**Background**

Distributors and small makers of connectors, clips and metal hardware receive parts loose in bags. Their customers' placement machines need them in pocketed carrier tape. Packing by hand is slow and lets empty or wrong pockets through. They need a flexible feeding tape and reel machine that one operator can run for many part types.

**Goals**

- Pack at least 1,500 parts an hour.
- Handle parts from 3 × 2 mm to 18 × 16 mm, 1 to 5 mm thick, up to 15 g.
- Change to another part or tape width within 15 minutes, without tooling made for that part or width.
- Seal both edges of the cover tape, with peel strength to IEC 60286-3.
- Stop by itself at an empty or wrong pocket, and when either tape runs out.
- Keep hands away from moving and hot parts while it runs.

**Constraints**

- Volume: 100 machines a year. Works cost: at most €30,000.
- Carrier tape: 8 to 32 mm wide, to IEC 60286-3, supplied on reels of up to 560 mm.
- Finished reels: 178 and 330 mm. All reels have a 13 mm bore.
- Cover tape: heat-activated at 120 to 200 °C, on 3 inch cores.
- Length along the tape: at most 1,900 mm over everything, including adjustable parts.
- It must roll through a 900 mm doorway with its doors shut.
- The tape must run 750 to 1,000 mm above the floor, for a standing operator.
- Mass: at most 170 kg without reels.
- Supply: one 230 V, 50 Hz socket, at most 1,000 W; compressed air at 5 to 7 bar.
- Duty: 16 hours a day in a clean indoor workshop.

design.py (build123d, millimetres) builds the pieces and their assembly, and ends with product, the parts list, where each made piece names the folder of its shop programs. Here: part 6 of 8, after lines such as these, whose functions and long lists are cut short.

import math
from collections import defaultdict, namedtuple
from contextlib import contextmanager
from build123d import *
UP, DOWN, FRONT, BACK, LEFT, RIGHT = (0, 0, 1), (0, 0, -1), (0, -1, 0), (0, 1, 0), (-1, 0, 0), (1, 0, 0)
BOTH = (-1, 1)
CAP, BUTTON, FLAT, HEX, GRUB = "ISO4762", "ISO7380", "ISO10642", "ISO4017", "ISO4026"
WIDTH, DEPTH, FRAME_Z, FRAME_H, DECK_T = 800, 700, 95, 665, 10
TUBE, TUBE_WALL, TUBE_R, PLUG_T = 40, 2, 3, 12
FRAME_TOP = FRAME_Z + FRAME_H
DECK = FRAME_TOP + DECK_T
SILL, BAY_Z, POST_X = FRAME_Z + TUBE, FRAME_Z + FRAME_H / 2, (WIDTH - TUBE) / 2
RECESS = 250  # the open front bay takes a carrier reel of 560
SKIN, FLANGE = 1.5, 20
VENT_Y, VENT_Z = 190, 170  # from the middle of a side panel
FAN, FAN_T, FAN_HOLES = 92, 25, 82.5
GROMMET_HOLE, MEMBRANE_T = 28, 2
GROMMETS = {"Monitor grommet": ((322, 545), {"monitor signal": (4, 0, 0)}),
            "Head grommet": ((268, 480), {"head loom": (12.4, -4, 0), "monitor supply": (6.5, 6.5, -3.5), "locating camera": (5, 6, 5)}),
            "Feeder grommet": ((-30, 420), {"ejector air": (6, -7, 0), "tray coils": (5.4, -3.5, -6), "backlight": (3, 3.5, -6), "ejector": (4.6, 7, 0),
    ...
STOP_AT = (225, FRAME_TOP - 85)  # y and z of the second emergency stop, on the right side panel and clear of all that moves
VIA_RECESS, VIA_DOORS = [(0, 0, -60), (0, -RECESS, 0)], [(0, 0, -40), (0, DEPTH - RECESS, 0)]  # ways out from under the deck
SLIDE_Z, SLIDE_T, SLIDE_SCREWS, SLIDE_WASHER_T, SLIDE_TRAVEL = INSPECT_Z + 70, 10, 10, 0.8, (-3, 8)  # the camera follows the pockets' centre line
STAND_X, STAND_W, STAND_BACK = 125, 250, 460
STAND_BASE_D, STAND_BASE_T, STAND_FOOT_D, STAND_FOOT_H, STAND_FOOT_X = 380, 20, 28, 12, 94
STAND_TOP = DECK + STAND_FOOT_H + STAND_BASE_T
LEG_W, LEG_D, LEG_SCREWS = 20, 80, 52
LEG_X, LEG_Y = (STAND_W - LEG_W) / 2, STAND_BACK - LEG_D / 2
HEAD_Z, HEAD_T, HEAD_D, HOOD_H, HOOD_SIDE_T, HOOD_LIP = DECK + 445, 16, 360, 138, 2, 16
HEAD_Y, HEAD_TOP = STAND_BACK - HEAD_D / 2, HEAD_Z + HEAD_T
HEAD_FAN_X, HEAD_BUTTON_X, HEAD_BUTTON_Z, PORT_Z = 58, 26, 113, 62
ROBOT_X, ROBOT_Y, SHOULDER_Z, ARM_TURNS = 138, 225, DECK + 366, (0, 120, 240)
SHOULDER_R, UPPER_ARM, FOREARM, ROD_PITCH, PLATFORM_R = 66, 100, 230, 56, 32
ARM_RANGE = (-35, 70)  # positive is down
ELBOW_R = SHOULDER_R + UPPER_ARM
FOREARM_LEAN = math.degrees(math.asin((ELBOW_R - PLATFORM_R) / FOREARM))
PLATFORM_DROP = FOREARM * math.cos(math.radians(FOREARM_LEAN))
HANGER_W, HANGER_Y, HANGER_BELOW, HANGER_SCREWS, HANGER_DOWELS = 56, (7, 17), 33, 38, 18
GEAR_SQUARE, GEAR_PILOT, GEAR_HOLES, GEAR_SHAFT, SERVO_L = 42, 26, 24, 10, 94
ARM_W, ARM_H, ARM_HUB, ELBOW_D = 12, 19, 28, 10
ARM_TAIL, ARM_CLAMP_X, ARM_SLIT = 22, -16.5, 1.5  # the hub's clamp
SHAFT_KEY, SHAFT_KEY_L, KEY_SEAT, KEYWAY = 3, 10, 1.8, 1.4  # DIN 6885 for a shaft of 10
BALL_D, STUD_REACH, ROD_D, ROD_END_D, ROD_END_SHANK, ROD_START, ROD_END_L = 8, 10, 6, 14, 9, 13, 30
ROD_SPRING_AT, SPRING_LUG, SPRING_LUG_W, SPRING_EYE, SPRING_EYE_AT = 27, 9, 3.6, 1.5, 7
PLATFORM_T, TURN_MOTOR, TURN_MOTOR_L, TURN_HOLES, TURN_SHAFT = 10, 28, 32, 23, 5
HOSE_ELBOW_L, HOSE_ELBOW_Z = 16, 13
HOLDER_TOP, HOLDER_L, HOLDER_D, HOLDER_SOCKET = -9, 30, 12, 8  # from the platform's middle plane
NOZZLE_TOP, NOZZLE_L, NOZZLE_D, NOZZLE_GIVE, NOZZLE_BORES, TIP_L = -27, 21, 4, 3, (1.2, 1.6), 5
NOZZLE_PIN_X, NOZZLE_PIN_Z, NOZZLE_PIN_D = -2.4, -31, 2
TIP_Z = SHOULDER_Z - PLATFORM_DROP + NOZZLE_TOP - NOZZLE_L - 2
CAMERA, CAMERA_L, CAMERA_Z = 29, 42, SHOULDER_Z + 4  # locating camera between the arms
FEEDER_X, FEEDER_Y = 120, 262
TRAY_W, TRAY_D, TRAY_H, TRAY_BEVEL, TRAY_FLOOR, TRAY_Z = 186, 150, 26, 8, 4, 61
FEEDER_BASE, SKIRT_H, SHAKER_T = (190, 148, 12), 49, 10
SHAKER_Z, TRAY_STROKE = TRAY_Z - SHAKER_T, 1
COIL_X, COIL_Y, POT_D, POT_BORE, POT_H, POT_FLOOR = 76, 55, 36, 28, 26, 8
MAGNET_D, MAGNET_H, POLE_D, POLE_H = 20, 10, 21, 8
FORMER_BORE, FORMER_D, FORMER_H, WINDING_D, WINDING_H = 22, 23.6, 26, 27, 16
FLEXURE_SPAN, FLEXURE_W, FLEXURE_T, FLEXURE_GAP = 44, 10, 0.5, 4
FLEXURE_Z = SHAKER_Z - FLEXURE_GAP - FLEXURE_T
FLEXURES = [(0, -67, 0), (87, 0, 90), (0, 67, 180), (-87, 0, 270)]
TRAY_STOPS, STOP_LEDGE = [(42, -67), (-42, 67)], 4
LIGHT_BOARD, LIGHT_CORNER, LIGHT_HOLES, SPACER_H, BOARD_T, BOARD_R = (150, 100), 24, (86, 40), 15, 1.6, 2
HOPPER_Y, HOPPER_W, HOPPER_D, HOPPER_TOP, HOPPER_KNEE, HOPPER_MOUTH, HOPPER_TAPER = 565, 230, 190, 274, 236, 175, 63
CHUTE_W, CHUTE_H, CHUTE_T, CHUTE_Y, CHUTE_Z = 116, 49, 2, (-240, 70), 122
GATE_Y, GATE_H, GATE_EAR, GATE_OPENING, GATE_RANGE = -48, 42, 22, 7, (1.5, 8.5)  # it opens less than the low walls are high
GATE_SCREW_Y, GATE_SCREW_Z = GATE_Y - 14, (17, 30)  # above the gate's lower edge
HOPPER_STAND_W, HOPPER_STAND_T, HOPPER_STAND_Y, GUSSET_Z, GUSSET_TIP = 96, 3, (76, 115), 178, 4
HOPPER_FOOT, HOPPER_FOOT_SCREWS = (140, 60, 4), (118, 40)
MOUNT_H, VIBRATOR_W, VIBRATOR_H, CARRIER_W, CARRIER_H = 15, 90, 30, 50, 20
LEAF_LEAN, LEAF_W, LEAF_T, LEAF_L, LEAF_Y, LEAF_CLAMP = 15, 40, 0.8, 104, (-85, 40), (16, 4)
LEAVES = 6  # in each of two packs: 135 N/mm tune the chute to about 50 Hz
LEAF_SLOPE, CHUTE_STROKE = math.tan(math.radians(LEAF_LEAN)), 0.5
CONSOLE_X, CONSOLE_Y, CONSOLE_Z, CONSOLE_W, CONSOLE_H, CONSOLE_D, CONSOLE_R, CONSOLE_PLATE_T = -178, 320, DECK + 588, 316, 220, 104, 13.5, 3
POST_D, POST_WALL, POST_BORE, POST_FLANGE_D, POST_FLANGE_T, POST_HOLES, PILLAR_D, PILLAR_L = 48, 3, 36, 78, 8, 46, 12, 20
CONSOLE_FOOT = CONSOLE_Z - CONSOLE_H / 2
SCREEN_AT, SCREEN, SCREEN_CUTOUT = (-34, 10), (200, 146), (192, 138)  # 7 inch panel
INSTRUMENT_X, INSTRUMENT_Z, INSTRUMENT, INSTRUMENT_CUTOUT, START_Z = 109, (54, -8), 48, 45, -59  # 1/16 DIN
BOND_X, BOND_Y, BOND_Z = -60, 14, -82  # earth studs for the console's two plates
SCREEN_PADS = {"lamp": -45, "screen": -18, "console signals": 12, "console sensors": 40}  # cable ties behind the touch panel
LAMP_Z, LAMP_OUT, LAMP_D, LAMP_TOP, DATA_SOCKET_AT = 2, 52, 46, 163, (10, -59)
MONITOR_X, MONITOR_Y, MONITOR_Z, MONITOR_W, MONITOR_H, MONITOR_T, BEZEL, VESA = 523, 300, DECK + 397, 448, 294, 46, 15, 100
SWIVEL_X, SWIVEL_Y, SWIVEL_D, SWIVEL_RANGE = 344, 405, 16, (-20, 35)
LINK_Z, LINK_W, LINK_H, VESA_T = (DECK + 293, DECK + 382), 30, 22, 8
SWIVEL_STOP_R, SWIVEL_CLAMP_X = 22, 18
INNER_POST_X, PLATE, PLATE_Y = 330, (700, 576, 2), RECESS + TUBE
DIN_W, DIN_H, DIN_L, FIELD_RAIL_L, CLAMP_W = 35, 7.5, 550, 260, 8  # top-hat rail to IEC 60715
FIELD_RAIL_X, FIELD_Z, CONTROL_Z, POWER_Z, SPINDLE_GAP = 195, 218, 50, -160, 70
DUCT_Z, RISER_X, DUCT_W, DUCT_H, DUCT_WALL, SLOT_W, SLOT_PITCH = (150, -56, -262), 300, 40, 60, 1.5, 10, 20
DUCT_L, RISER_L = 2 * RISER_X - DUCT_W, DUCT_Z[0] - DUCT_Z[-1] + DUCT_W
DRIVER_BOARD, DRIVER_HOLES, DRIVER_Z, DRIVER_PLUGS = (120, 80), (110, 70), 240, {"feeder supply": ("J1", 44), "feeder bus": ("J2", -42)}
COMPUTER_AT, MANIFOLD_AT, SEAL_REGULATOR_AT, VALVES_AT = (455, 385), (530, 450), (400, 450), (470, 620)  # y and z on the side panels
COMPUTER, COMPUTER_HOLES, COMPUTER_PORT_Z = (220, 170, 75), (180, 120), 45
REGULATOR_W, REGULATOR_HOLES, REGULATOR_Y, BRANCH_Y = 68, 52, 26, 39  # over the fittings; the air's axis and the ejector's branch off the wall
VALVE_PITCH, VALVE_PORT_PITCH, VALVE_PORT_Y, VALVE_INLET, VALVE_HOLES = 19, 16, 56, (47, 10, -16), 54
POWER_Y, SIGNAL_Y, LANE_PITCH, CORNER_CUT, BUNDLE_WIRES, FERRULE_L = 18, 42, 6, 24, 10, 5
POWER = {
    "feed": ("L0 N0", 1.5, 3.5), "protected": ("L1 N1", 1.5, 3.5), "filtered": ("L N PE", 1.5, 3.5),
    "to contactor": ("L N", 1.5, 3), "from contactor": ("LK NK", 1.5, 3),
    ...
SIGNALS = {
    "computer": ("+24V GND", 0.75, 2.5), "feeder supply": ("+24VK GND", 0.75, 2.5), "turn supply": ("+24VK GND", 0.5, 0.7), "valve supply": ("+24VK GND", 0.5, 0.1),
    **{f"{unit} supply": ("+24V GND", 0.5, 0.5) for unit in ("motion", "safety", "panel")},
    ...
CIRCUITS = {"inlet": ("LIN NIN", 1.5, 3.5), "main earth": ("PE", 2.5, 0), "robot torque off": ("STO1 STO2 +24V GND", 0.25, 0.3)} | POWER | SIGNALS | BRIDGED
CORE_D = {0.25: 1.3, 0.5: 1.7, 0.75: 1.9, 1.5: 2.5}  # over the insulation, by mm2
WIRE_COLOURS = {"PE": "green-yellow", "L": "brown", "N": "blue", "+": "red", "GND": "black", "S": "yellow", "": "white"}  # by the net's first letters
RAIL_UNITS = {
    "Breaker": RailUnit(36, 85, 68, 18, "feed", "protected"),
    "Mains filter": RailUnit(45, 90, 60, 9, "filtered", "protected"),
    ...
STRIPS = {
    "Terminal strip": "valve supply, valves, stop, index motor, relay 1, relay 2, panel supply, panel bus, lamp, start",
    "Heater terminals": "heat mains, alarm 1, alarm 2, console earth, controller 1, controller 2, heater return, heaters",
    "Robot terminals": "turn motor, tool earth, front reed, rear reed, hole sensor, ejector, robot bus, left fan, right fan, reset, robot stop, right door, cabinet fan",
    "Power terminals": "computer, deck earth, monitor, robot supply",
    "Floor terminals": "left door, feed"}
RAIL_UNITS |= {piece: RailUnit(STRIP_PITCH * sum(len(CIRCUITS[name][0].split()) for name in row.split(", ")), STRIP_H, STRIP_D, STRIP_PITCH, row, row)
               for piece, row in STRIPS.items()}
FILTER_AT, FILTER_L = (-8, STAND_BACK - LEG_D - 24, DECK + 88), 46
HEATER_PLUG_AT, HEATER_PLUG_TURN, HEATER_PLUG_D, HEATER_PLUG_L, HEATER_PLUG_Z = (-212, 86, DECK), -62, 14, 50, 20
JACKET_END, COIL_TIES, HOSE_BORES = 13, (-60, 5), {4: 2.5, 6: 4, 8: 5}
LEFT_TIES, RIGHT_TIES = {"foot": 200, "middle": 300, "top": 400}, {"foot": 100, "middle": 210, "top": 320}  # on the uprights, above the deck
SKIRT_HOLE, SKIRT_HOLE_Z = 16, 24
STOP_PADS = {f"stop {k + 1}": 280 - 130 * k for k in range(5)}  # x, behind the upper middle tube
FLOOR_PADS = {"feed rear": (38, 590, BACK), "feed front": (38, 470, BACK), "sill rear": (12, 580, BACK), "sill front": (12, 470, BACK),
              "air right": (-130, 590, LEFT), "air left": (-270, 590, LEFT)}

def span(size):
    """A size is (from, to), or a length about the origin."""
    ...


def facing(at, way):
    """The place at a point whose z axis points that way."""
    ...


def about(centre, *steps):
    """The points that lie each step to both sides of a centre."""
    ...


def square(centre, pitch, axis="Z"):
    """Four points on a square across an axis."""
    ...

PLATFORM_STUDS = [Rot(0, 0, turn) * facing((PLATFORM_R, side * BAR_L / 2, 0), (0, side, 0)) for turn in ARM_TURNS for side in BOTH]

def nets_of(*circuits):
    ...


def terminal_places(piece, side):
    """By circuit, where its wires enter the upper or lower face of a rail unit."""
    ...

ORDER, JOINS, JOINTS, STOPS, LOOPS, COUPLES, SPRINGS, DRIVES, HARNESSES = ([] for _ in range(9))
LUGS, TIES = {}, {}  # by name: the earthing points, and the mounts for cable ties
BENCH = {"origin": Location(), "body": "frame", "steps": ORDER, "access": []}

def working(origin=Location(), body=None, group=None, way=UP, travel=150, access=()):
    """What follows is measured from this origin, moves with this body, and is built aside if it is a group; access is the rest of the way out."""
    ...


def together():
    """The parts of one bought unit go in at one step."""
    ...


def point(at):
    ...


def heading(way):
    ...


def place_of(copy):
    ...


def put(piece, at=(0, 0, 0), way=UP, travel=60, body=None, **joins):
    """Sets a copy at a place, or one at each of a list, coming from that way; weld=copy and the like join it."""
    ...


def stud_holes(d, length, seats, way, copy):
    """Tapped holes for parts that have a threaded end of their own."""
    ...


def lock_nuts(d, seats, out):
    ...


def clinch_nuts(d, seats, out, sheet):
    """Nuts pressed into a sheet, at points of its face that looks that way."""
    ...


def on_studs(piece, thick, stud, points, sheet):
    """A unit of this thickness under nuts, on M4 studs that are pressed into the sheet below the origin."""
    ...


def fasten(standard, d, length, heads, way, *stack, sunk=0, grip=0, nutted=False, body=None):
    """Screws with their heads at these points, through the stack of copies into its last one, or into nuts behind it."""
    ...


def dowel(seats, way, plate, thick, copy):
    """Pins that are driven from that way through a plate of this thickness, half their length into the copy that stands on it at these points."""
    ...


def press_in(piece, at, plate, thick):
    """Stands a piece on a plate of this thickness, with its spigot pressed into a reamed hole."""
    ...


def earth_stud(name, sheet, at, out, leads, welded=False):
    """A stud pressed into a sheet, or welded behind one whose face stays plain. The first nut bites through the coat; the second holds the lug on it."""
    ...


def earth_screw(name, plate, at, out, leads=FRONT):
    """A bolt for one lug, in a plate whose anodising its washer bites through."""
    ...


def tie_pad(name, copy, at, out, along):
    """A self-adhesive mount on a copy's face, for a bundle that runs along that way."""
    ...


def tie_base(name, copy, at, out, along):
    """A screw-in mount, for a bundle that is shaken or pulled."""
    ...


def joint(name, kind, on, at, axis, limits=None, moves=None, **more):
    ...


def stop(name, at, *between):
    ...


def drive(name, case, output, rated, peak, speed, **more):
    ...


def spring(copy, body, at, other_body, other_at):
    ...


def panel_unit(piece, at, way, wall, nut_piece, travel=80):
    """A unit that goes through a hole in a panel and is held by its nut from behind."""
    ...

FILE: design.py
def lay_stand():
    centre = Vector(STAND_X, STAND_BACK - STAND_BASE_D / 2, 0)
    feet = about(centre, (STAND_FOOT_X, 0, 0), (0, STAND_BASE_D / 2 - 18, 0))
    put("Stand foot", [at + (0, 0, DECK) for at in feet])
    with working(group="stand", travel=40):
        base = put("Stand base", centre + (0, 0, STAND_TOP))
        for side, piece in zip(BOTH, ("Left upright", "Right upright")):
            at = Vector(STAND_X + side * LEG_X, LEG_Y, STAND_TOP)
            upright = put(piece, at)
            fasten(CAP, 8, 25, about(at - (0, 0, STAND_BASE_T - 9), (0, LEG_SCREWS / 2, 0)), DOWN, base, upright, sunk=9)
            dowel([at], DOWN, base, STAND_BASE_T, upright)
    fasten(CAP, 8, 30, [at + (0, 0, STAND_TOP - 11) for at in feet], UP, base, "Deck-1", sunk=11)


def arm_origin(turn):
    """On the robot's axis at shoulder height, x along that arm."""
    return Pos(ROBOT_X, ROBOT_Y, SHOULDER_Z) * Rot(0, 0, turn)


def lay_robot():
    with working(group="robot", travel=300):
        plate = put("Head plate", (STAND_X, HEAD_Y, HEAD_Z))
        with working(Pos(ROBOT_X, ROBOT_Y, CAMERA_Z)):
            with working(group="locating camera", way=DOWN):
                hanger = put("Camera hanger", (0, -CAMERA / 2, 0))
                fasten(CAP, 3, 10, about((0, -CAMERA / 2 - 6.5, 18), (10, 0, 0), (0, 0, 10)), FRONT, hanger, put("Locating camera", way=BACK), sunk=3.5, grip=6.5)
                put("Locating lens", (0, 0, -8), DOWN)
            fasten(CAP, 5, 20, about((25, -CAMERA / 2 - 5, HEAD_TOP - 6 - CAMERA_Z), (36, 0, 0)), UP, plate, hanger, sunk=6)
        for n, turn in enumerate(ARM_TURNS, 1):
            name, flange = f"arm {n}", (SHOULDER_R, HANGER_Y[1], 0)
            with working(arm_origin(turn)):
                with working(group=f"shoulder {n}", way=DOWN):
                    hanger = put("Motor hanger", flange)
                    with together():
                        motor, shaft = put("Arm motor", flange, BACK), put("Arm motor shaft", flange, body=name)
                    put("Shaft key", (SHOULDER_R, 0, GEAR_SHAFT / 2 - KEY_SEAT), travel=10, body=name, press=shaft)
                    fasten(CAP, 4, 12, square((SHOULDER_R, HANGER_Y[0] + 4.5, 0), GEAR_HOLES, "Y"), FRONT, hanger, motor, sunk=4.5, grip=5.5)
                    with working(body=name):
                        with working(group=f"upper arm {n}", way=FRONT, travel=40):
                            arm = put("Upper arm", (SHOULDER_R, 0, 0))
                            put("Elbow bar", facing((ELBOW_R, 0, 0), BACK), BACK, press=arm)
                            for side in BOTH:
                                put("Ball stud", facing((ELBOW_R, side * ROD_PITCH / 2, 0), (0, side, 0)), (0, side, 0), 12)
                        fasten(CAP, 4, 16, [(SHOULDER_R + ARM_CLAMP_X, 0, ARM_H / 2)], UP, arm)
                        JOINS.append([arm, shaft, "clamp"])
                fasten(CAP, 5, 20, about((SHOULDER_R, sum(HANGER_Y) / 2, HEAD_TOP - 6 - SHOULDER_Z), (HANGER_SCREWS / 2, 0, 0)), UP, plate, hanger, sunk=6)
                dowel(about((SHOULDER_R, sum(HANGER_Y) / 2, HEAD_Z - SHOULDER_Z), (HANGER_DOWELS / 2, 0, 0)), UP, plate, HEAD_T, hanger)
                joint(name, "hinge", "frame", (SHOULDER_R, 0, 0), BACK, ARM_RANGE)
                drive(name, motor, shaft, 2.2, 6.5, 1200, brake=True)  # 0.16 N m at 3000 rpm, 15:1, 92%
        lay_forearms()
    for side, upright in zip(BOTH, ("Left upright-1", "Right upright-1")):
        fasten(CAP, 8, 25, about((STAND_X + side * LEG_X, LEG_Y, HEAD_TOP - 8.5), (0, LEG_SCREWS / 2, 0)), UP, plate, upright, sunk=8.5)
        dowel([(STAND_X + side * LEG_X, LEG_Y, HEAD_Z)], UP, plate, HEAD_T, upright)


def lay_forearms():
    with working(Pos(ROBOT_X, ROBOT_Y, SHOULDER_Z - PLATFORM_DROP), "platform", "platform", FRONT, 200):
        platform = put("Platform")
        for at in PLATFORM_STUDS:
            stud_holes(4, 7, [at.position], Plane(at).z_dir, platform)
            put("Ball stud", at * Pos(0, 0, STUD_REACH), Plane(at).z_dir, 9)
        with together():
            motor, shaft = put("Turn motor", (0, 0, PLATFORM_T / 2)), put("Turn motor shaft", (0, 0, PLATFORM_T / 2), body="nozzle turn")
        fasten(CAP, 2.5, 12, square((0, 0, 1 - PLATFORM_T / 2), TURN_HOLES), DOWN, platform, motor, sunk=1, grip=PLATFORM_T - 1)
        put("Hose elbow", (0, 0, PLATFORM_T / 2 + TURN_MOTOR_L))
        with working(body="nozzle turn"):
            with working(group="nozzle", way=DOWN, travel=20):
                holder = put("Nozzle holder", (0, 0, HOLDER_TOP))
                nozzle = put("Nozzle", (0, 0, NOZZLE_TOP), DOWN, body="nozzle")
                pin = put("Nozzle pin", facing((NOZZLE_PIN_X, -5, NOZZLE_PIN_Z), BACK), FRONT, press=holder)
                put("Suction tip", (0, 0, NOZZLE_TOP - NOZZLE_L - 2), DOWN, body="nozzle", press=nozzle)
                spring(put("Nozzle spring", (0, 0, NOZZLE_TOP)), "nozzle", (0, 0, NOZZLE_TOP), "nozzle turn", (0, 0, HOLDER_TOP - HOLDER_SOCKET))
            fasten(GRUB, 3, 4, [(HOLDER_D / 2, 0, HOLDER_TOP - 3.75)], RIGHT, holder)
        joint("nozzle turn", "hinge", "platform", (0, 0, 0), UP, (-180, 180))
        drive("nozzle turn", motor, shaft, 0.04, 0.06, 1800)
        joint("nozzle", "slide", "nozzle turn", (0, 0, NOZZLE_PIN_Z), UP, (0, NOZZLE_GIVE))
        for end in (0, NOZZLE_GIVE):
            stop("nozzle", end, nozzle, pin)
    for n, turn in enumerate(ARM_TURNS, 1):
        with working(arm_origin(turn) * Pos(PLATFORM_R, 0, -PLATFORM_DROP) * Rot(0, FOREARM_LEAN, 0)):
            names = f"forearm {n}a", f"forearm {n}b"
            for side, name in zip(BOTH, names):
                y = side * ROD_PITCH / 2
                with working(Pos(0, y, 0) * Rot(0, 0, 90 - 90 * side), name, name, (0, side, 0), 5.5, [(20, 0, 0), (0, side * 30, 0)]):
                    rod = put("Forearm rod", (0, 0, ROD_START))
                    for end in (Location(), Pos(0, 0, FOREARM) * Rot(0, 180, 0)):
                        with working(end):
                            put("Ball socket", facing((0, 0, 0), BACK), BACK, press=put("Rod end", way=DOWN, glue=rod))
                joint(name, "ball", f"arm {n}", (0, y, FOREARM), UP)
                if name == "forearm 1a":
                    joint("platform", "ball", name, (0, y, 0), UP)
                else:
                    LOOPS.append({"between": [name, "platform"], "type": "ball", "at": point((0, y, 0)), "axis": heading(BACK)})
            for z in (ROD_SPRING_AT, FOREARM - ROD_SPRING_AT):
                a, b = about((0, 0, z), (0, ROD_PITCH / 2 - SPRING_EYE_AT, 0))
                spring(put("Forearm spring", facing(a, BACK), RIGHT, 15, names[0]), names[0], a, names[1], b)


def lay_hood():
    with working(Pos(STAND_X, HEAD_Y, HEAD_TOP)):
        sides = []
        for side, piece in zip(BOTH, ("Left hood side", "Right hood side")):
            sides.append(put(piece, Pos(side * STAND_W / 2, 0, 0) * Rot(0, 0, 90 + 90 * side)))
            fasten(BUTTON, 4, 8, [(side * (STAND_W / 2 - 1.5 * HOOD_LIP), y, HOOD_SIDE_T) for y in (-160, -25, 110)], UP, sides[-1], "Head plate-1")
        for x in (-45, 0, 45):
            fasten(BUTTON, 4, 10, about((x, 114, 3), (0, 54, 0)), UP, put("Servo drive", (x, 114, 0), travel=150), "Head plate-1")
        for name, y in (("hood rear", 90), ("hood front", -20)):
            tie_pad(name, sides[1], (STAND_W / 2 - HOOD_SIDE_T, y, 100), LEFT, BACK)
        cover = put("Port cover", facing((-STAND_W / 2, 0, PORT_Z), LEFT), LEFT)
        fasten(BUTTON, 3, 6, about((-STAND_W / 2 - SKIN, 0, PORT_Z), (0, 27, 0)), LEFT, cover, sides[0])
        with working(group="hood"):
            hood = put("Hood")
            for side, button in zip(BOTH, ("Robot on button", "Robot stop button")):
                clinch_nuts(4, square((side * HEAD_FAN_X, 0, HOOD_H - SKIN), FAN_HOLES), DOWN, hood)
                fan = put("Fan", (side * HEAD_FAN_X, 0, HOOD_H))
                fasten(BUTTON, 4, 30, square((side * HEAD_FAN_X, 0, HOOD_H + FAN_T), FAN_HOLES), UP, fan, nutted=True)
                panel_unit(button, (side * HEAD_BUTTON_X, -HEAD_D / 2, HEAD_BUTTON_Z), FRONT, SKIN, "Panel nut 19")
        for side, copy in zip(BOTH, sides):
            fasten(BUTTON, 4, 8, about((side * (STAND_W / 2 - 10), 0, HOOD_H), (0, HEAD_D / 2 - 25, 0)), UP, hood, copy)


def arm_angles(x, y, z):
    """The three arm angles that bring the suction tip to a point."""
    angles = {}
    for n, turn in enumerate(ARM_TURNS, 1):
        out, aside, up = (arm_origin(turn).inverse() * Pos(x, y, z - TIP_Z + SHOULDER_Z - PLATFORM_DROP)).position
        out += PLATFORM_R - SHOULDER_R
        reach = math.hypot(out, up)
        opening = math.acos((UPPER_ARM ** 2 + reach ** 2 + aside ** 2 - FOREARM ** 2) / (2 * UPPER_ARM * reach))
        angles[f"arm {n}"] = round(math.degrees(math.atan2(-up, out) - opening), 1)
    return angles


def lay_board(piece, holes, plate):
    """A board on four spacers; the origin lies under its middle, on the plate."""
    seats = about((0, 0, 0), (holes[0] / 2, 0, 0), (0, holes[1] / 2, 0))
    stud_holes(3, 5, seats, UP, plate)
    spacers, board = put("Board spacer", seats), put(piece, (0, 0, SPACER_H))
    for seat, spacer in zip(seats, spacers):
        fasten(BUTTON, 3, 6, [seat + (0, 0, SPACER_H + BOARD_T)], UP, board, spacer, grip=BOARD_T)


def lay_feeder():
    top = FEEDER_BASE[2]
    with working(Pos(FEEDER_X, FEEDER_Y, STAND_TOP)):
        coils = about((0, 0, 0), (COIL_X, 0, 0), (0, COIL_Y, 0))
        flexure_places = [Pos(x, y, FLEXURE_Z) * Rot(0, 0, turn) for x, y, turn in FLEXURES]
        roots, tips = ([(at * Pos(side * FLEXURE_SPAN / 2, 0)).position for at in flexure_places] for side in BOTH)
        with working(group="feeder", travel=100):
            base, pots, windings, flexures = put("Feeder base"), [], [], []
            for at in coils:
                pots.append(press_in("Magnet pot", at + (0, 0, top), base, top))
                magnet = put("Coil magnet", at + (0, 0, top + POT_FLOOR), glue=pots[-1])
                put("Pole piece", at + (0, 0, top + POT_FLOOR + MAGNET_H), glue=magnet)
            posts = [press_in("Flexure post", (root.X, root.Y, top), base, top) for root in roots]
            stops = [press_in("Tray stop", (*at, top), base, top) for at in TRAY_STOPS]
            for name, x in zip(("left coils", "right coils"), COIL_TIES):
                tie_base(name, base, (x, 0, top), UP, RIGHT)
            with working(body="tray", group="shaker", travel=40):
                frame = put("Shaker frame", (0, 0, SHAKER_Z))
                for n, at in enumerate(coils, 1):
                    with working(Pos(at + (0, 0, SHAKER_Z - FORMER_H)), group=f"voice coil {n}", way=DOWN):
                        former = put("Coil former")
                        windings.append(put("Voice coil", (0, 0, 1), DOWN, glue=former))
                    fasten(CAP, 4, 12, [at + (0, 0, TRAY_Z - 5)], UP, frame, former, sunk=5)
                    JOINS.append([former, frame, "glue"])  # centred in a jig and bonded, so that shaking can't shift it on its one screw
                for at, tip in zip(flexure_places, tips):
                    flexures.append(put("Tray flexure", at, DOWN))
                    fasten(BUTTON, 3, 6, [tip], DOWN, flexures[-1], frame)
            for root, tip, flexure, post in zip(roots, tips, flexures, posts):
                fasten(BUTTON, 3, 6, [root + (0, 0, FLEXURE_T)], UP, flexure, post)
                spring(flexure, "frame", root, "tray", tip)
            for at, post in zip(TRAY_STOPS, stops):
                heads = fasten(BUTTON, 5, 12, [(*at, SHAKER_Z + STOP_LEDGE + TRAY_STROKE)], UP, post)
            for side in BOTH:
                skirt = put("Feeder skirt", Rot(0, 0, 90 - 90 * side), (side, 0, 0), 110)
                fasten(BUTTON, 3, 6, about((side * (FEEDER_BASE[0] / 2 + SKIN), 0, top / 2), (0, 38, 0)), (side, 0, 0), skirt, base)
            put("Skirt grommet", facing((-FEEDER_BASE[0] / 2 - SKIN, 0, SKIRT_HOLE_Z), LEFT), LEFT, snap="Feeder skirt-1")
        fasten(CAP, 6, 16, about((0, 0, top - 6.5), (36, 0, 0), (0, 41.5, 0)), UP, base, "Stand base-1", sunk=6.5)
        with working(Pos(0, 0, top)):
            lay_board("Backlight board", LIGHT_HOLES, base)
        with working(body="tray"):
            tray = put("Tray", (0, 0, TRAY_Z))
            fasten(CAP, 3, 30, about((0, 0, TRAY_Z + TRAY_H - 3), (TRAY_W / 2 - 6.5, 0, 0), (0, TRAY_D / 2 - 6.5, 0)), UP, tray, frame, sunk=3)
        joint("tray", "slide", "frame", (0, 0, SHAKER_Z), UP, span(2 * TRAY_STROKE))
        stop("tray", -TRAY_STROKE, frame, stops[-1])
        stop("tray", TRAY_STROKE, frame, heads[0])
        drive("tray", pots[0], windings[0], 20, 60, 300)  # four coils at 1 A, 3 A in bursts
    put("Reject cup", (0, 0, STAND_TOP), travel=100, rests="Stand base-1")


def lay_hopper():
    with working(Pos(FEEDER_X, HOPPER_Y, DECK)):
        base_top, carrier_z = MOUNT_H + VIBRATOR_H, CHUTE_Z - CARRIER_H
        seats = about((0, sum(LEAF_Y) / 2 + 4, 0), (VIBRATOR_W / 2 - 11, 0, 0), (0, 45, 0))
        stud_holes(5, 8, seats, UP, "Deck-1")
        mounts = put("Vibrator mount", seats)
        with working(group="chute drive"):
            base = put("Vibrator base", (0, LEAF_Y[0], MOUNT_H))
            magnet = put("Chute magnet", (0, -20, base_top))
            fasten(CAP, 5, 12, about((0, -2, base_top + 4), (30, 0, 0)), UP, magnet, base)
            with working(body="chute", group="chute carrier"):
                carrier = put("Chute carrier", (0, LEAF_Y[0] + (carrier_z - MOUNT_H) * LEAF_SLOPE, carrier_z))
                armature = put("Chute armature", (0, -21, carrier_z), DOWN)
                fasten(CAP, 5, 20, about((0, -26, CHUTE_Z - 8), (14, 0, 0)), UP, carrier, armature, sunk=8, grip=CARRIER_H - 8)
            for side, y in zip(BOTH, LEAF_Y):
                with working(Pos(0, y, MOUNT_H) * Rot(-LEAF_LEAN, 0, 0) * Pos(0, 0, LEAF_L / 2 + 4)):
                    out, ends = (0, side, 0), span(LEAF_L - LEAF_CLAMP[0])
                    for k in range(LEAVES):
                        put("Chute leaf", (0, side * (k + 0.5) * LEAF_T, 0), out)
                    for z, seat, body in zip(ends, (base, carrier), ("frame", "chute")):
                        put("Leaf clamp", (0, side * (LEAVES * LEAF_T + LEAF_CLAMP[1] / 2), z), out, body=body)
                        fasten(CAP, 5, 16, about((0, side * (LEAVES * LEAF_T + LEAF_CLAMP[1]), z), (LEAF_W / 4, 0, 0)), out, seat, body=body)
                    if side < 0:
                        joint("chute", "slide", "frame", (0, -LEAF_T / 2, 0), FRONT, span(2 * CHUTE_STROKE))
        drive("chute", magnet, armature, 25, 50, 150)
        for seat, mount in zip(seats, mounts):
            fasten(CAP, 5, 30, [seat + (0, 0, base_top - 5.5)], UP, base, mount, sunk=5.5, grip=VIBRATOR_H - 5.5)
        earth_screw("chute drive", base, (-28, -42, base_top), UP, (-2, 1, 0))
        earth_screw("chute on deck", "Deck-1", (-VIBRATOR_W / 2 - 25, 40, 0), UP)
        with working(Pos(0, 0, CHUTE_Z), "chute"):
            with working(group="chute"):
                chute = put("Chute")
                put("Chute back", (0, CHUTE_Y[1], 0), BACK, weld=chute)
            fasten(FLAT, 3, 8, about((0, 10, CHUTE_T), (18, 0, 0), (0, 22, 0)), UP, chute, carrier)
            gate = put("Chute gate", (0, 0, CHUTE_T + GATE_OPENING))
            for out in map(Vector, (LEFT, RIGHT)):
                seats = [out * (CHUTE_W / 2) + (0, GATE_SCREW_Y, CHUTE_T + GATE_OPENING + z) for z in GATE_SCREW_Z]
                fasten(BUTTON, 4, 12, [seat - out * (CHUTE_T + SKIN) for seat in seats], -out, gate, nutted=True)
                put("Slide washer", [facing(seat, out) for seat in seats], out, 12)
                lock_nuts(4, [seat + out * SLIDE_WASHER_T for seat in seats], out)
        under = Vector(0, sum(HOPPER_STAND_Y) / 2, 0)
        with working(group="hopper", travel=30, access=[(0, 220, 0)]):  # TIG welded along the four hips, the stand's flanges and its foot
            with working(Pos(0, 0, HOPPER_KNEE)):
                back = put("Hopper back", Pos(0, HOPPER_D / 2) * Rot(0, 0, 180))
                sides = [put("Hopper side", Pos(side * HOPPER_W / 2, 0) * Rot(0, 0, 90 * side), (side, 0, 0), weld=back) for side in BOTH]
                put("Hopper front", (0, -HOPPER_D / 2, 0), FRONT, weld=sides)
            foot = put("Hopper foot", under, DOWN, weld=put("Hopper stand", way=BACK, weld=back))
        heads = about(under + (0, 0, HOPPER_FOOT[2]), (HOPPER_FOOT_SCREWS[0] / 2, 0, 0), (0, HOPPER_FOOT_SCREWS[1] / 2, 0))
        fasten(CAP, 6, 12, heads, UP, foot, "Deck-1")


def lay_console():
    foot, front = Vector(CONSOLE_X, CONSOLE_Y, DECK), -CONSOLE_D / 2 - CONSOLE_PLATE_T
    with working(group="console post"):
        lower = put("Post flange", foot)
        tube = put("Console post", foot + (0, 0, POST_FLANGE_T), weld=lower)
        upper = put("Post flange", facing((CONSOLE_X, CONSOLE_Y, CONSOLE_FOOT), DOWN), weld=tube)
    with working(access=VIA_DOORS):
        fasten(CAP, 5, 16, square(foot - (0, 0, DECK_T), POST_HOLES), DOWN, "Deck-1", lower)
        put("Post bush", facing(foot - (0, 0, DECK_T), DOWN), DOWN, 22, press="Deck-1")
    with working(Pos(CONSOLE_X, CONSOLE_Y, CONSOLE_Z)):
        inset = CONSOLE_R - (CONSOLE_R - SKIN - PILLAR_D / 2) / math.sqrt(2)
        spots = about((0, 0, 0), (CONSOLE_W / 2 - inset, 0, 0), (0, 0, CONSOLE_H / 2 - inset)) + about((0, 0, 0), (0, 0, (CONSOLE_H - PILLAR_D) / 2 - SKIN))
        with working(group="console box"):
            wall = put("Console wall")
            pillars = {side: put("Console pillar", [facing(at + (0, side * CONSOLE_D / 2, 0), (0, side, 0)) for at in spots], (0, side, 0), weld=wall) for side in BOTH}
            earth_stud("console", wall, (115, 5, SKIN - CONSOLE_H / 2), UP, LEFT)
            for side, name in zip(BOTH, ("front", "back")):
                earth_stud(f"wall to {name}", wall, (BOND_X, side * BOND_Y, SKIN - CONSOLE_H / 2), UP, LEFT)
            tie_pad("console mains", wall, (CONSOLE_W / 2 - SKIN, 30, -50), LEFT, UP)
        fasten(BUTTON, 5, 8, square((0, 0, SKIN - CONSOLE_H / 2), POST_HOLES), UP, wall, upper)
        with working(access=[(0, -100, 0)]):
            put("Post bush", (0, 0, SKIN - CONSOLE_H / 2), travel=25, press=upper)
        with together():
            lamp = put("Lamp foot", (-CONSOLE_W / 2, 0, LAMP_Z), LEFT)
            put("Lamp lens", (-CONSOLE_W / 2 - LAMP_OUT, 0, LAMP_Z))
        fasten(BUTTON, 4, 8, square((SKIN - CONSOLE_W / 2, 0, LAMP_Z), 36, "X"), RIGHT, wall, lamp, grip=SKIN)
        panel_unit("Data socket", (-CONSOLE_W / 2, *DATA_SOCKET_AT), LEFT, SKIN, "Panel nut 22")
        with working(group="console front", way=FRONT):
            face = put("Console front", (0, -CONSOLE_D / 2, 0))
            earth_stud("console front", face, (BOND_X, -CONSOLE_D / 2, BOND_Z), BACK, LEFT, welded=True)
            units = [("Touch panel", "Touch glass", *SCREEN_AT)] + [("Temperature controller", "Controller keys", INSTRUMENT_X, z) for z in INSTRUMENT_Z]
            for case, inlay, x, z in units:
                with together():
                    put(case, facing((x, front, z), FRONT), FRONT, 90, snap=face)
                    put(inlay, facing((x, front, z), FRONT))
            JOINS.append(["Touch glass-1", "Touch panel-1", "glue"])
            for name, x in SCREEN_PADS.items():
                tie_pad(name, "Touch panel-1", (x, front + 28, -40), BACK, UP)
            panel_unit("Start button", (INSTRUMENT_X, front, START_Z), FRONT, CONSOLE_PLATE_T, "Panel nut 22")
        with working(group="console back", way=BACK):
            back = put("Console back", (0, CONSOLE_D / 2, 0))
            earth_stud("console back", back, (BOND_X, CONSOLE_D / 2, BOND_Z), FRONT, LEFT, welded=True)
        for side, plate in zip(BOTH, (face, back)):
            for at, pillar in zip(spots, pillars[side]):
                fasten(BUTTON, 4, 10, [at - (0, side * front, 0)], (0, side, 0), plate, pillar)

def lay_monitor():
    links, middle = [], sum(LINK_Z) / 2
    for piece, z in zip(("Lower monitor link", "Upper monitor link"), LINK_Z):
        links.append(put(piece, (SWIVEL_X, SWIVEL_Y, z), RIGHT))
        fasten(CAP, 6, 25, about((STAND_X + STAND_W / 2 - LEG_W + 7, SWIVEL_Y, z), (0, 8, 0)), LEFT, "Right upright-1", links[-1], sunk=7)
    put("Monitor lever", facing((SWIVEL_X + SWIVEL_CLAMP_X, SWIVEL_Y - LINK_W / 2, LINK_Z[0]), FRONT) * Rot(0, 0, -86), FRONT, 30)
    back = MONITOR_Y + MONITOR_T
    with working(body="monitor"):
        with working(group="monitor", way=RIGHT):
            with together():
                monitor = put("Monitor", (MONITOR_X, MONITOR_Y, MONITOR_Z))
                put("Monitor screen", (MONITOR_X, MONITOR_Y, MONITOR_Z))
            plate = put("Monitor plate", (MONITOR_X, back, MONITOR_Z), BACK)
            fasten(BUTTON, 4, 16, square((MONITOR_X, back + VESA_T, MONITOR_Z), VESA, "Y"), BACK, plate, monitor, grip=VESA_T)
            arm = put("Swivel arm", (SWIVEL_X, SWIVEL_Y, middle), BACK)
            fasten(CAP, 5, 20, about((MONITOR_X, back + VESA_T + 13, middle), (12, 0, 0), (0, 0, 22)), BACK, arm, plate, sunk=6)
        pin = put("Swivel pin", (SWIVEL_X, SWIVEL_Y, LINK_Z[0] - LINK_H / 2), travel=120)
        fasten(GRUB, 6, 6, about((SWIVEL_X - 14, SWIVEL_Y, middle), (0, 0, 16)), LEFT, arm, sunk=1)
    fasten(BUTTON, 4, 25, [(SWIVEL_X + SWIVEL_STOP_R, SWIVEL_Y, LINK_Z[1] + LINK_H / 2)], UP, links[1])
    joint("monitor", "hinge", "frame", (SWIVEL_X, SWIVEL_Y, middle), UP, SWIVEL_RANGE, holds_by=[links[0], pin])


PLATE_ORIGIN = Pos(0, PLATE_Y + PLATE[2], BAY_Z)


def lay_row(rail_copy, x, end, z, *pieces):
    """Units side by side from x, each between two end clamps, which slide on from the rail's right end."""
    for piece in (*pieces, None):
        with working(access=[(0, 140, 0)]):
            put("End clamp", (x + CLAMP_W / 2, DIN_H, z), RIGHT, end - x + 2, clamp=rail_copy)
        if piece:
            x += CLAMP_W + RAIL_UNITS[piece].width
            put(piece, (x - RAIL_UNITS[piece].width / 2, DIN_H, z), BACK, snap=rail_copy)


def lay_plate():
    plate, rails = put("Electrical plate", (0, -PLATE[2], 0)), []
    for piece, x, z, screws in (("Field rail", -FIELD_RAIL_X, FIELD_Z, (-100, 100)), ("Field rail", FIELD_RAIL_X, FIELD_Z, (-100, 100)),
                                ("Din rail", 0, CONTROL_Z, (-255, -85, 85, 255)), ("Din rail", 0, POWER_Z, (-255, -85, 85, 255))):
        rails.append(put(piece, (x, 0, z), BACK))
        fasten(BUTTON, 4, 6, [(x + along, 1, z) for along in screws], BACK, rails[-1], plate)
    lay_row(rails[0], -FIELD_RAIL_X - FIELD_RAIL_L / 2, -FIELD_RAIL_X + FIELD_RAIL_L / 2, FIELD_Z, "Terminal strip", "Heater terminals")
    lay_row(rails[1], FIELD_RAIL_X - FIELD_RAIL_L / 2, FIELD_RAIL_X + FIELD_RAIL_L / 2, FIELD_Z, "Robot terminals", "Power terminals")
    lay_row(rails[2], *span(DIN_L), CONTROL_Z, "Index drive", "Heater relay", "Motion controller")
    lay_row(rails[2], SPINDLE_GAP / 2, DIN_L / 2, CONTROL_Z, "Turn drive", "Fuse block", "Safety relay")
    lay_row(rails[3], *span(DIN_L), POWER_Z, "Breaker", "Mains filter", "Contactor", "Mains distributor", "Floor terminals", "Control supply", "Drive supply")
    with working(Location(Plane((0, 0, DRIVER_Z), LEFT, BACK))):
        lay_board("Driver board", DRIVER_HOLES, plate)
    ducts = [Pos(0, 0, z) for z in DUCT_Z]
    risers = [Pos(side * RISER_X, 0, DUCT_Z[1]) * Rot(0, -90 * side, 0) for side in BOTH]
    for piece, places, pitch in (("Wiring duct", ducts, 250), ("Riser duct", risers, 180)):
        for at in places:
            fasten(BUTTON, 4, 6, [(at * Pos(x, 2, 0)).position for x in (-pitch, 0, pitch)], BACK, put(piece, at, BACK), plate)
    wire_plate(POWER, POWER_Y)
    wire_plate(SIGNALS, SIGNAL_Y)
    for piece, under, places in (("Duct cover", "Wiring duct", ducts), ("Riser cover", "Riser duct", risers)):
        for n, at in enumerate(places, 1):
            put(piece, at, BACK, 90, snap=f"{under}-{n}")
    return plate


def lay_electrics():
    put("Emergency stop", facing((WIDTH / 2, *STOP_AT), RIGHT), RIGHT)
    with working(access=[(0, 150, 0), (-60, 0, 0), (0, DEPTH - RECESS, 0)]):
        put("Panel nut 22", facing((WIDTH / 2 - SKIN, *STOP_AT), LEFT), LEFT, 29)
    with working(facing((WIDTH / 2 - SKIN, DEPTH / 2 + VENT_Y, BAY_Z + VENT_Z), LEFT)):
        on_studs("Fan", FAN_T, "Fan stud", square((0, 0, 0), FAN_HOLES), "Right panel-1")
    with working(facing((SKIN - WIDTH / 2, DEPTH / 2 + VENT_Y, BAY_Z - VENT_Z), RIGHT)):
        fasten(BUTTON, 4, 8, square((0, 0, -SKIN), FAN_HOLES), DOWN, "Left panel-1", put("Air filter"), grip=SKIN)
    for piece, at in (("Seal regulator", SEAL_REGULATOR_AT), ("Air manifold", MANIFOLD_AT)):
        with working(Pos(SKIN - WIDTH / 2, *at) * Rot(0, 0, -90)):
            fasten(BUTTON, 4, 8, about((0, -SKIN, 14), (REGULATOR_HOLES / 2, 0, 0)), FRONT, "Left panel-1", put(piece, way=BACK), grip=SKIN)
    with working(Pos(SKIN - WIDTH / 2, *VALVES_AT) * Rot(0, 0, -90)):
        fasten(BUTTON, 4, 10, about((0, -SKIN, 0), (VALVE_HOLES / 2, 0, 0)), FRONT, "Left panel-1", put("Valve island", way=BACK), grip=SKIN)
    with working(PLATE_ORIGIN):
        with working(group="electrical plate", way=BACK, travel=60, access=[(0, 0, FRAME_H)]):
            plate = lay_plate()
        for side, post in zip(BOTH, ("Inner post-1", "Inner post-2")):
            fasten(BUTTON, 4, 8, [(side * INNER_POST_X, 0, z) for z in (-250, 0, 250)], BACK, plate, post)
    with working(Location(Plane((WIDTH / 2 - SKIN, *COMPUTER_AT), UP, LEFT))):
        heads = about((0, 0, -SKIN), (COMPUTER_HOLES[0] / 2, 0, 0), (0, COMPUTER_HOLES[1] / 2, 0))
        fasten(BUTTON, 4, 8, heads, DOWN, "Right panel-1", put("Computer"), grip=SKIN)
    for name, (x, y, along) in FLOOR_PADS.items():
        tie_pad(name, "Bay floor-1", (x, y, SILL), UP, along)
    for name, x in STOP_PADS.items():
        tie_pad(name, "Cross tube-4", (x, PLATE_Y, FRAME_TOP - TUBE / 2), BACK, RIGHT)
    tie_pad("air rise", "Left panel-1", (SKIN - WIDTH / 2, 635, BAY_Z - 110), RIGHT, UP)
    tie_pad("fan", "Right panel-1", (WIDTH / 2 - SKIN, 430, BAY_Z + 230), LEFT, (0, -1, 1))


def lay_ejector():
    at = Vector(STAND_X - LEG_X, STAND_BACK - LEG_D, 874)
    fasten(CAP, 3, 20, about(at - (0, 14, 0), (0, 0, 22)), FRONT, put("Vacuum ejector", at, LEFT), "Left upright-1", sunk=4)


def lay_cable_holders():
    left, right, front = STAND_X - STAND_W / 2, STAND_X + STAND_W / 2, STAND_BACK - LEG_D
    for name, copy, eye, out, along in (
            ("camera cable", "Left upright-1", (left, LEG_Y - 20, DECK + 318), LEFT, UP),
            ("hub", "Camera hanger-1", (ROBOT_X + 21, ROBOT_Y - CAMERA / 2 - 10, CAMERA_Z + 8), FRONT, UP),
            *[(f"left {level}", "Left upright-1", (left + 5, front, DECK + z), FRONT, UP) for level, z in LEFT_TIES.items()],
            ("link", "Lower monitor link-1", (right + 22, SWIVEL_Y + LINK_W / 2, LINK_Z[0]), BACK, DOWN),
            *[(f"right {level}", "Right upright-1", (right - 5, STAND_BACK, DECK + z), BACK, UP) for level, z in RIGHT_TIES.items()]):
        tie_base(name, copy, eye, out, along)
    fasten(BUTTON, 3, 8, [Vector(FILTER_AT) + (0, 3, 9)], FRONT, put("Vacuum filter", FILTER_AT, LEFT), "Vacuum ejector-1", grip=3)


def lay_heater_connector():
    with working(Pos(HEATER_PLUG_AT) * Rot(0, 0, HEATER_PLUG_TURN)):
        fasten(BUTTON, 3, 8, [(-8, 11.5, 2)], UP, put("Heater connector"), "Deck-1")


# ---------------------------------------------------------------- Harnesses

def on(copy, *at):
    """A point of a copy, given in its piece's frame."""
    return [round(v, 2) for v in (place_of(copy) * Pos(*at)).position]


def towards(copy, way):
    return [round(v, 4) for v in (place_of(copy) * Pos(*way)).position - place_of(copy).position]


def socket(copy, by, at, out, **more):
    return {"on": copy, "by": by, "at": on(copy, *at), "out": towards(copy, out), **more}


def plug(board, ref, **more):
    return {"board": f"{board}-1", "ref": ref, **more}


def tied(d, *names, **more):
    """A bundle of that diameter, tied on the bridges of these mounts."""
    return {name: {"tie": copy, "at": on(copy, 0, 0, bridge + 0.1 + d / 2), "along": towards(copy, LEFT), **more}
            for name in names for copy, bridge in [TIES[name]]}


def ties_on(way):
    return [stop for stop in way if isinstance(stop, str) and stop in TIES]


DECK_SEALS = {f"{line} grommet": {"by": f"{piece}-1", "at": [x + across, y + along, DECK + MEMBRANE_T / 2], "along": list(DOWN), "after": f"{piece}-1"}
              for piece, ((x, y), lines) in GROMMETS.items() for line, (_, across, along) in lines.items()}


def through_deck(line, beyond, way=DOWN):
    """Through that line's own hole in its grommet, whose membrane grips it, and the free length beyond."""
    seal = f"{line} grommet"
    before, after = (point(Vector(DECK_SEALS[seal]["at"]) + Vector(way) * reach) for reach in (-15, 20))
    return [before, seal, beyond, after]


def covered(cover, *via):
    return {"via": list(via), "cover": cover}


def lead(kind, d, start, end, amps, nets=(), colours="brown white black grey pink"):
    """A cable whose cores go pin to pin; one without nets is ready made."""
    cores = [[net, str(pin), str(pin), colour, 0 if net == "PE" else amps] for pin, (net, colour) in enumerate(zip(nets, colours.split()), 1)]
    return {"kind": kind, "d": d, "from": start, "to": end, **({"cores": cores} if nets else {"amps": amps})}


def hose(colour, start, end, d=4):
    return {"kind": f"{colour} PU hose {d}x{HOSE_BORES[d]}", "d": d, "from": start, "to": end}


def harness(name, ends, runs, holds=(), after=None, **conductors):
    """Laid at this step of the assembly, or after an earlier one."""
    stops = [stop for run in runs for stop in (run["via"] if isinstance(run, dict) else run)]
    holds = dict(holds) | {seal: hold for seal, hold in DECK_SEALS.items() if seal in stops}
    HARNESSES.append({"name": name, "after": after or BENCH["steps"][-1]["put"][-1], "ends": ends, "holds": holds, "runs": runs, **conductors})


def wires(start, end, *circuits, first=(1, 1)):
    """The single wires of circuits between two ends, pin by pin from the first at each."""
    listed = [(net, *CIRCUITS[circuit][1:]) for circuit in circuits for net in nets_of(circuit)]
    return [[net, f"{start}.{first[0] + k}", f"{end}.{first[1] + k}", f"{mm2} mm2 {next(WIRE_COLOURS[key] for key in WIRE_COLOURS if net.startswith(key))}",
             0 if net == "PE" else amps] for k, (net, mm2, amps) in enumerate(listed)]


def is_bus(circuit):
    return circuit.endswith(" bus")


def control_cable(start, end, *circuits, first=1):
    """The circuits as the cores of one cable, from that pin of its start; one that carries a bus has twisted pairs."""
    cores = [[net, a.rpartition(".")[2], b.rpartition(".")[2], wire.split()[-1], amps] for net, a, b, wire, amps in wires(start, end, *circuits, first=(first, 1))]
    mm2, pairs = max(CIRCUITS[circuit][1] for circuit in circuits), "twisted-pair " * any(map(is_bus, circuits))
    return {"kind": f"{len(cores)}x{mm2} {pairs}cable", "d": round(CORE_D[mm2] * max(2, 1.15 * len(cores) ** 0.5) + 1, 1), "from": start, "to": end, "cores": cores}


def stripped(tie, d, beyond):
    """Where a cable's jacket ends, so far beyond a tie."""
    hold = tied(d, tie)[tie]
    return {"on": hold["tie"], "by": "strip", "at": list(Vector(hold["at"]) + Vector(hold["along"]) * beyond), "along": hold["along"]}


def ferrules(piece, side, *circuits):
    """The end of circuits that lie side by side above or below a rail unit."""
    places = terminal_places(piece, side)
    return socket(f"{piece}-1", "ferrule", (places[circuits[0]][0] + places[circuits[-1]][-1]) / 2, (0, 0, side), row=list(RIGHT), pitch=RAIL_UNITS[piece].pitch, fitted_in_place=True)


def field_side(strip):
    return -1 if strip == "Floor terminals" else 1


def plate_faces(circuit):
    """The faces of rail units at which a circuit's wires on the plate end."""
    return [(piece, side) for piece in RAIL_UNITS for side in ([-field_side(piece)] if piece in STRIPS else BOTH) if circuit in terminal_places(piece, side)]


def into_duct(free, y, lift):
    """From where wires come free, through the nearest slot or down into a riser, to their lane in the duct."""
    z, out = min(DUCT_Z, key=lambda z: abs(z - free.Z)), abs(free.X)
    x = math.copysign(max(out, RISER_X - DUCT_W / 4) if out > DUCT_L / 2 else min(DUCT_L / 2 - SLOT_PITCH, SLOT_PITCH * int(out / SLOT_PITCH + 0.5)), free.X)
    return z, [free, Vector(x, y, z + math.copysign(DUCT_W / 2, free.Z - z)), Vector(x, y, z + lift)]


def plate_bundles(circuits):
    """Circuits that lie side by side at both their ends go as one bundle; a bus goes alone."""
    def numbers(circuit):
        return [list(terminal_places(*face)).index(circuit) for face in plate_faces(circuit)]

    def goes_with(bundle, circuit):
        beside = plate_faces(bundle[-1]) == plate_faces(circuit) and [n + 1 for n in numbers(bundle[-1])] == numbers(circuit)
        return beside and len(nets_of(*bundle, circuit)) <= BUNDLE_WIRES and not any(map(is_bus, (*bundle, circuit)))

    bundles = []
    for circuit in sorted(circuits, key=lambda circuit: (plate_faces(circuit), numbers(circuit))):
        if not bundles or not goes_with(bundles[-1], circuit):
            bundles.append([])
        bundles[-1].append(circuit)
    return bundles


def way_length(way):
    return sum((b - a).length for a, b in zip(way, way[1:]))


def swept(way):
    """A way with its corners rounded, as a sheathed cable takes them."""
    points = way[:1]
    for before, corner, after in zip(way, way[1:], way[2:]):
        a, b = (corner + (other - corner).normalized() * min(CORNER_CUT, (other - corner).length / 2) for other in (before, after))
        points += [at for at in (a, (a + b + corner * 2) / 4, b) if (at - points[-1]).length > 3]
    return points + way[-1:]


def wire_plate(circuits, y):
    """Each bundle has a lane in the ducts, and goes from one to another by the nearer riser. Mains and motor circuits that share a duct with the signals are sheathed."""
    for k, bundle in enumerate(plate_bundles(circuits)):
        ends = {piece.lower(): ferrules(piece, side, *bundle) for piece, side in plate_faces(bundle[0])}
        frees = [Vector(end["at"]) + Vector(end["out"]) * FERRULE_L - PLATE_ORIGIN.position for end in ends.values()]
        if bundle[0] in DRIVER_PLUGS:
            ref, x = DRIVER_PLUGS[bundle[0]]
            ends["board"] = plug("Driver board", ref)
            frees.append(Vector(x, SPACER_H + 5, DRIVER_Z - DRIVER_BOARD[1] / 2 - 10))
        lane_y, lift = y + LANE_PITCH * (k % 3 - 1), LANE_PITCH * (k // 3 % 3 - 1)
        (z, way), (other_z, other_way) = [into_duct(free, lane_y, lift) for free in frees]
        if z != other_z:
            riser = math.copysign(RISER_X, sum(free.X for free in frees))
            way.append(Vector(riser + lift, lane_y, z + lift))
            if abs(other_way[-1].X - riser) < DUCT_W / 2:
                other_way.pop()
            else:
                way.append(Vector(riser + lift, lane_y, other_z + lift))
        elif abs(way[-1].X - other_way[-1].X) <= SLOT_PITCH and (frees[0].Z - z) * (frees[1].Z - z) < 0:
            del way[-1], other_way[-1]
        way += other_way[::-1]
        name, (start, end) = f"Plate {bundle[0]}", ends
        if circuits is SIGNALS or (DUCT_Z[-1] not in (z, other_z) and len(nets_of(*bundle)) > 1 and "+24V" not in nets_of(*bundle)):
            way = swept(way)
            harness(name, ends, [[start, round(way_length(way)), *map(point, way[1:-1]), end]], cables=[control_cable(start, end, *bundle)])
        else:
            level = z == other_z or sum(abs(b.X - a.X) - abs(b.Z - a.Z) for a, b in zip(way, way[1:])) > 0
            inside = {"in": f"Wiring duct-{DUCT_Z.index(z) + 1}" if level else f"Riser duct-{1 + (riser > 0)}"} if way_length(way) > 5 * DUCT_W else {}
            harness(name, ends, [{"via": [start, round(way_length(way)), *map(point, way[1:-1]), end], "dressed": True, **inside}], wires=wires(start, end, *bundle))


def field(*circuits):
    """Where circuits leave the plate: the outer side of their terminal strip."""
    strip = next(piece for piece, row in STRIPS.items() if circuits[0] in row.split(", "))
    return ferrules(strip, field_side(strip), *circuits)


def first_pin(circuit, row):
    """Its first pin at an end that has this row of circuits."""
    return 1 + len(nets_of(*row[:row.index(circuit)]))


def field_cable(name, unit, circuits, d, *way, after=None, **colours):
    """One cable from a unit to its terminals; the way has its free lengths, points and ties."""
    nets, (_, mm2, amps), pairs = nets_of(*circuits), CIRCUITS[circuits[0]], "twisted-pair " * any(map(is_bus, circuits))
    harness(name, {"unit": unit, "terminals": field(*circuits)}, [["unit", *way, "terminals"]], tied(d, *ties_on(way)), after,
            cables=[lead(f"{len(nets)}x{mm2} {pairs}cable", d, "unit", "terminals", amps, nets, **colours)])


def earth_wire(name, start, end, *way, after=None):
    harness(name, {"start": start, "end": end}, [["start", *way, "end"]], after=after, wires=[["PE", "start.1", "end.1", "2.5 mm2 green-yellow flex", 0]])


def air_line(name, colour, d, start, end, *way):
    """A hose between two ports, each (copy, place, way out); the way has its free lengths, points and ties."""
    ends = {label: socket(copy, "fitting", at, out) for label, (copy, at, out) in (("start", start), ("end", end))}
    harness(name, ends, [["start", *way, "end"]], tied(d, *ties_on(way)), cables=[hose(colour, "start", "end", d)])


def air_port(piece, side, y=REGULATOR_Y):
    """A unit's inlet at side -1, or an outlet."""
    return f"{piece}-1", (side * REGULATOR_W / 2, y, 0), (side, 0, 0)


def wire_robot():
    air_line("Ejector hose", "white", 4, ("Vacuum ejector-1", (4, -18, 14), FRONT), ("Vacuum filter-1", (-FILTER_L / 2, 0, 0), LEFT), 120, [-15, 335, DECK + 128])
    harness("Tool", {"nozzle": socket("Hose elbow-1", "fitting", (HOSE_ELBOW_L, 0, HOSE_ELBOW_Z), RIGHT), "motor": socket("Turn motor-1", "lead", (TURN_MOTOR / 2, -6, TURN_MOTOR_L - 5), RIGHT),
                     "filter": socket("Vacuum filter-1", "fitting", (FILTER_L / 2, 0, 0), RIGHT), "terminals": field("turn motor", "tool earth")},
            [["nozzle", 135, "wrist", 51, "elbow"], ["motor", 130, [190, 216, DECK + 224], "wrist"],
             covered("braid", "elbow", 265, [255, 182, DECK + 335], [195, 185, DECK + 270], "hub", 332, [118, 194, HEAD_Z - 8], [40, 250, HEAD_Z - 6], "left top", 100.5, "left middle", 100.5, "left foot"),
             ["left foot", 135, "filter"], ["left foot", 224, [-12, 385, DECK + 120], *through_deck("tool", 222), "terminals"]],
            {name: {"tie": "Forearm rod-1", "at": on("Forearm rod-1", 7, 0, z), "along": towards("Forearm rod-1", UP)} for name, z in (("wrist", 95), ("elbow", 145))}
            | tied(8, "hub", "left top", "left middle", "left foot"),
            cables=[hose("grey", "nozzle", "filter"), lead("5x0.14 robot cable", 3.6, "motor", "terminals", 0.7, nets_of("turn motor", "tool earth"), "brown white black grey green-yellow")])
    field_cable("Ejector", socket("Vacuum ejector-1", "lead", (-28, 0, 15), BACK), ["ejector"], 4.6, 150, *through_deck("ejector", 258), [90, 390, DECK - 55])
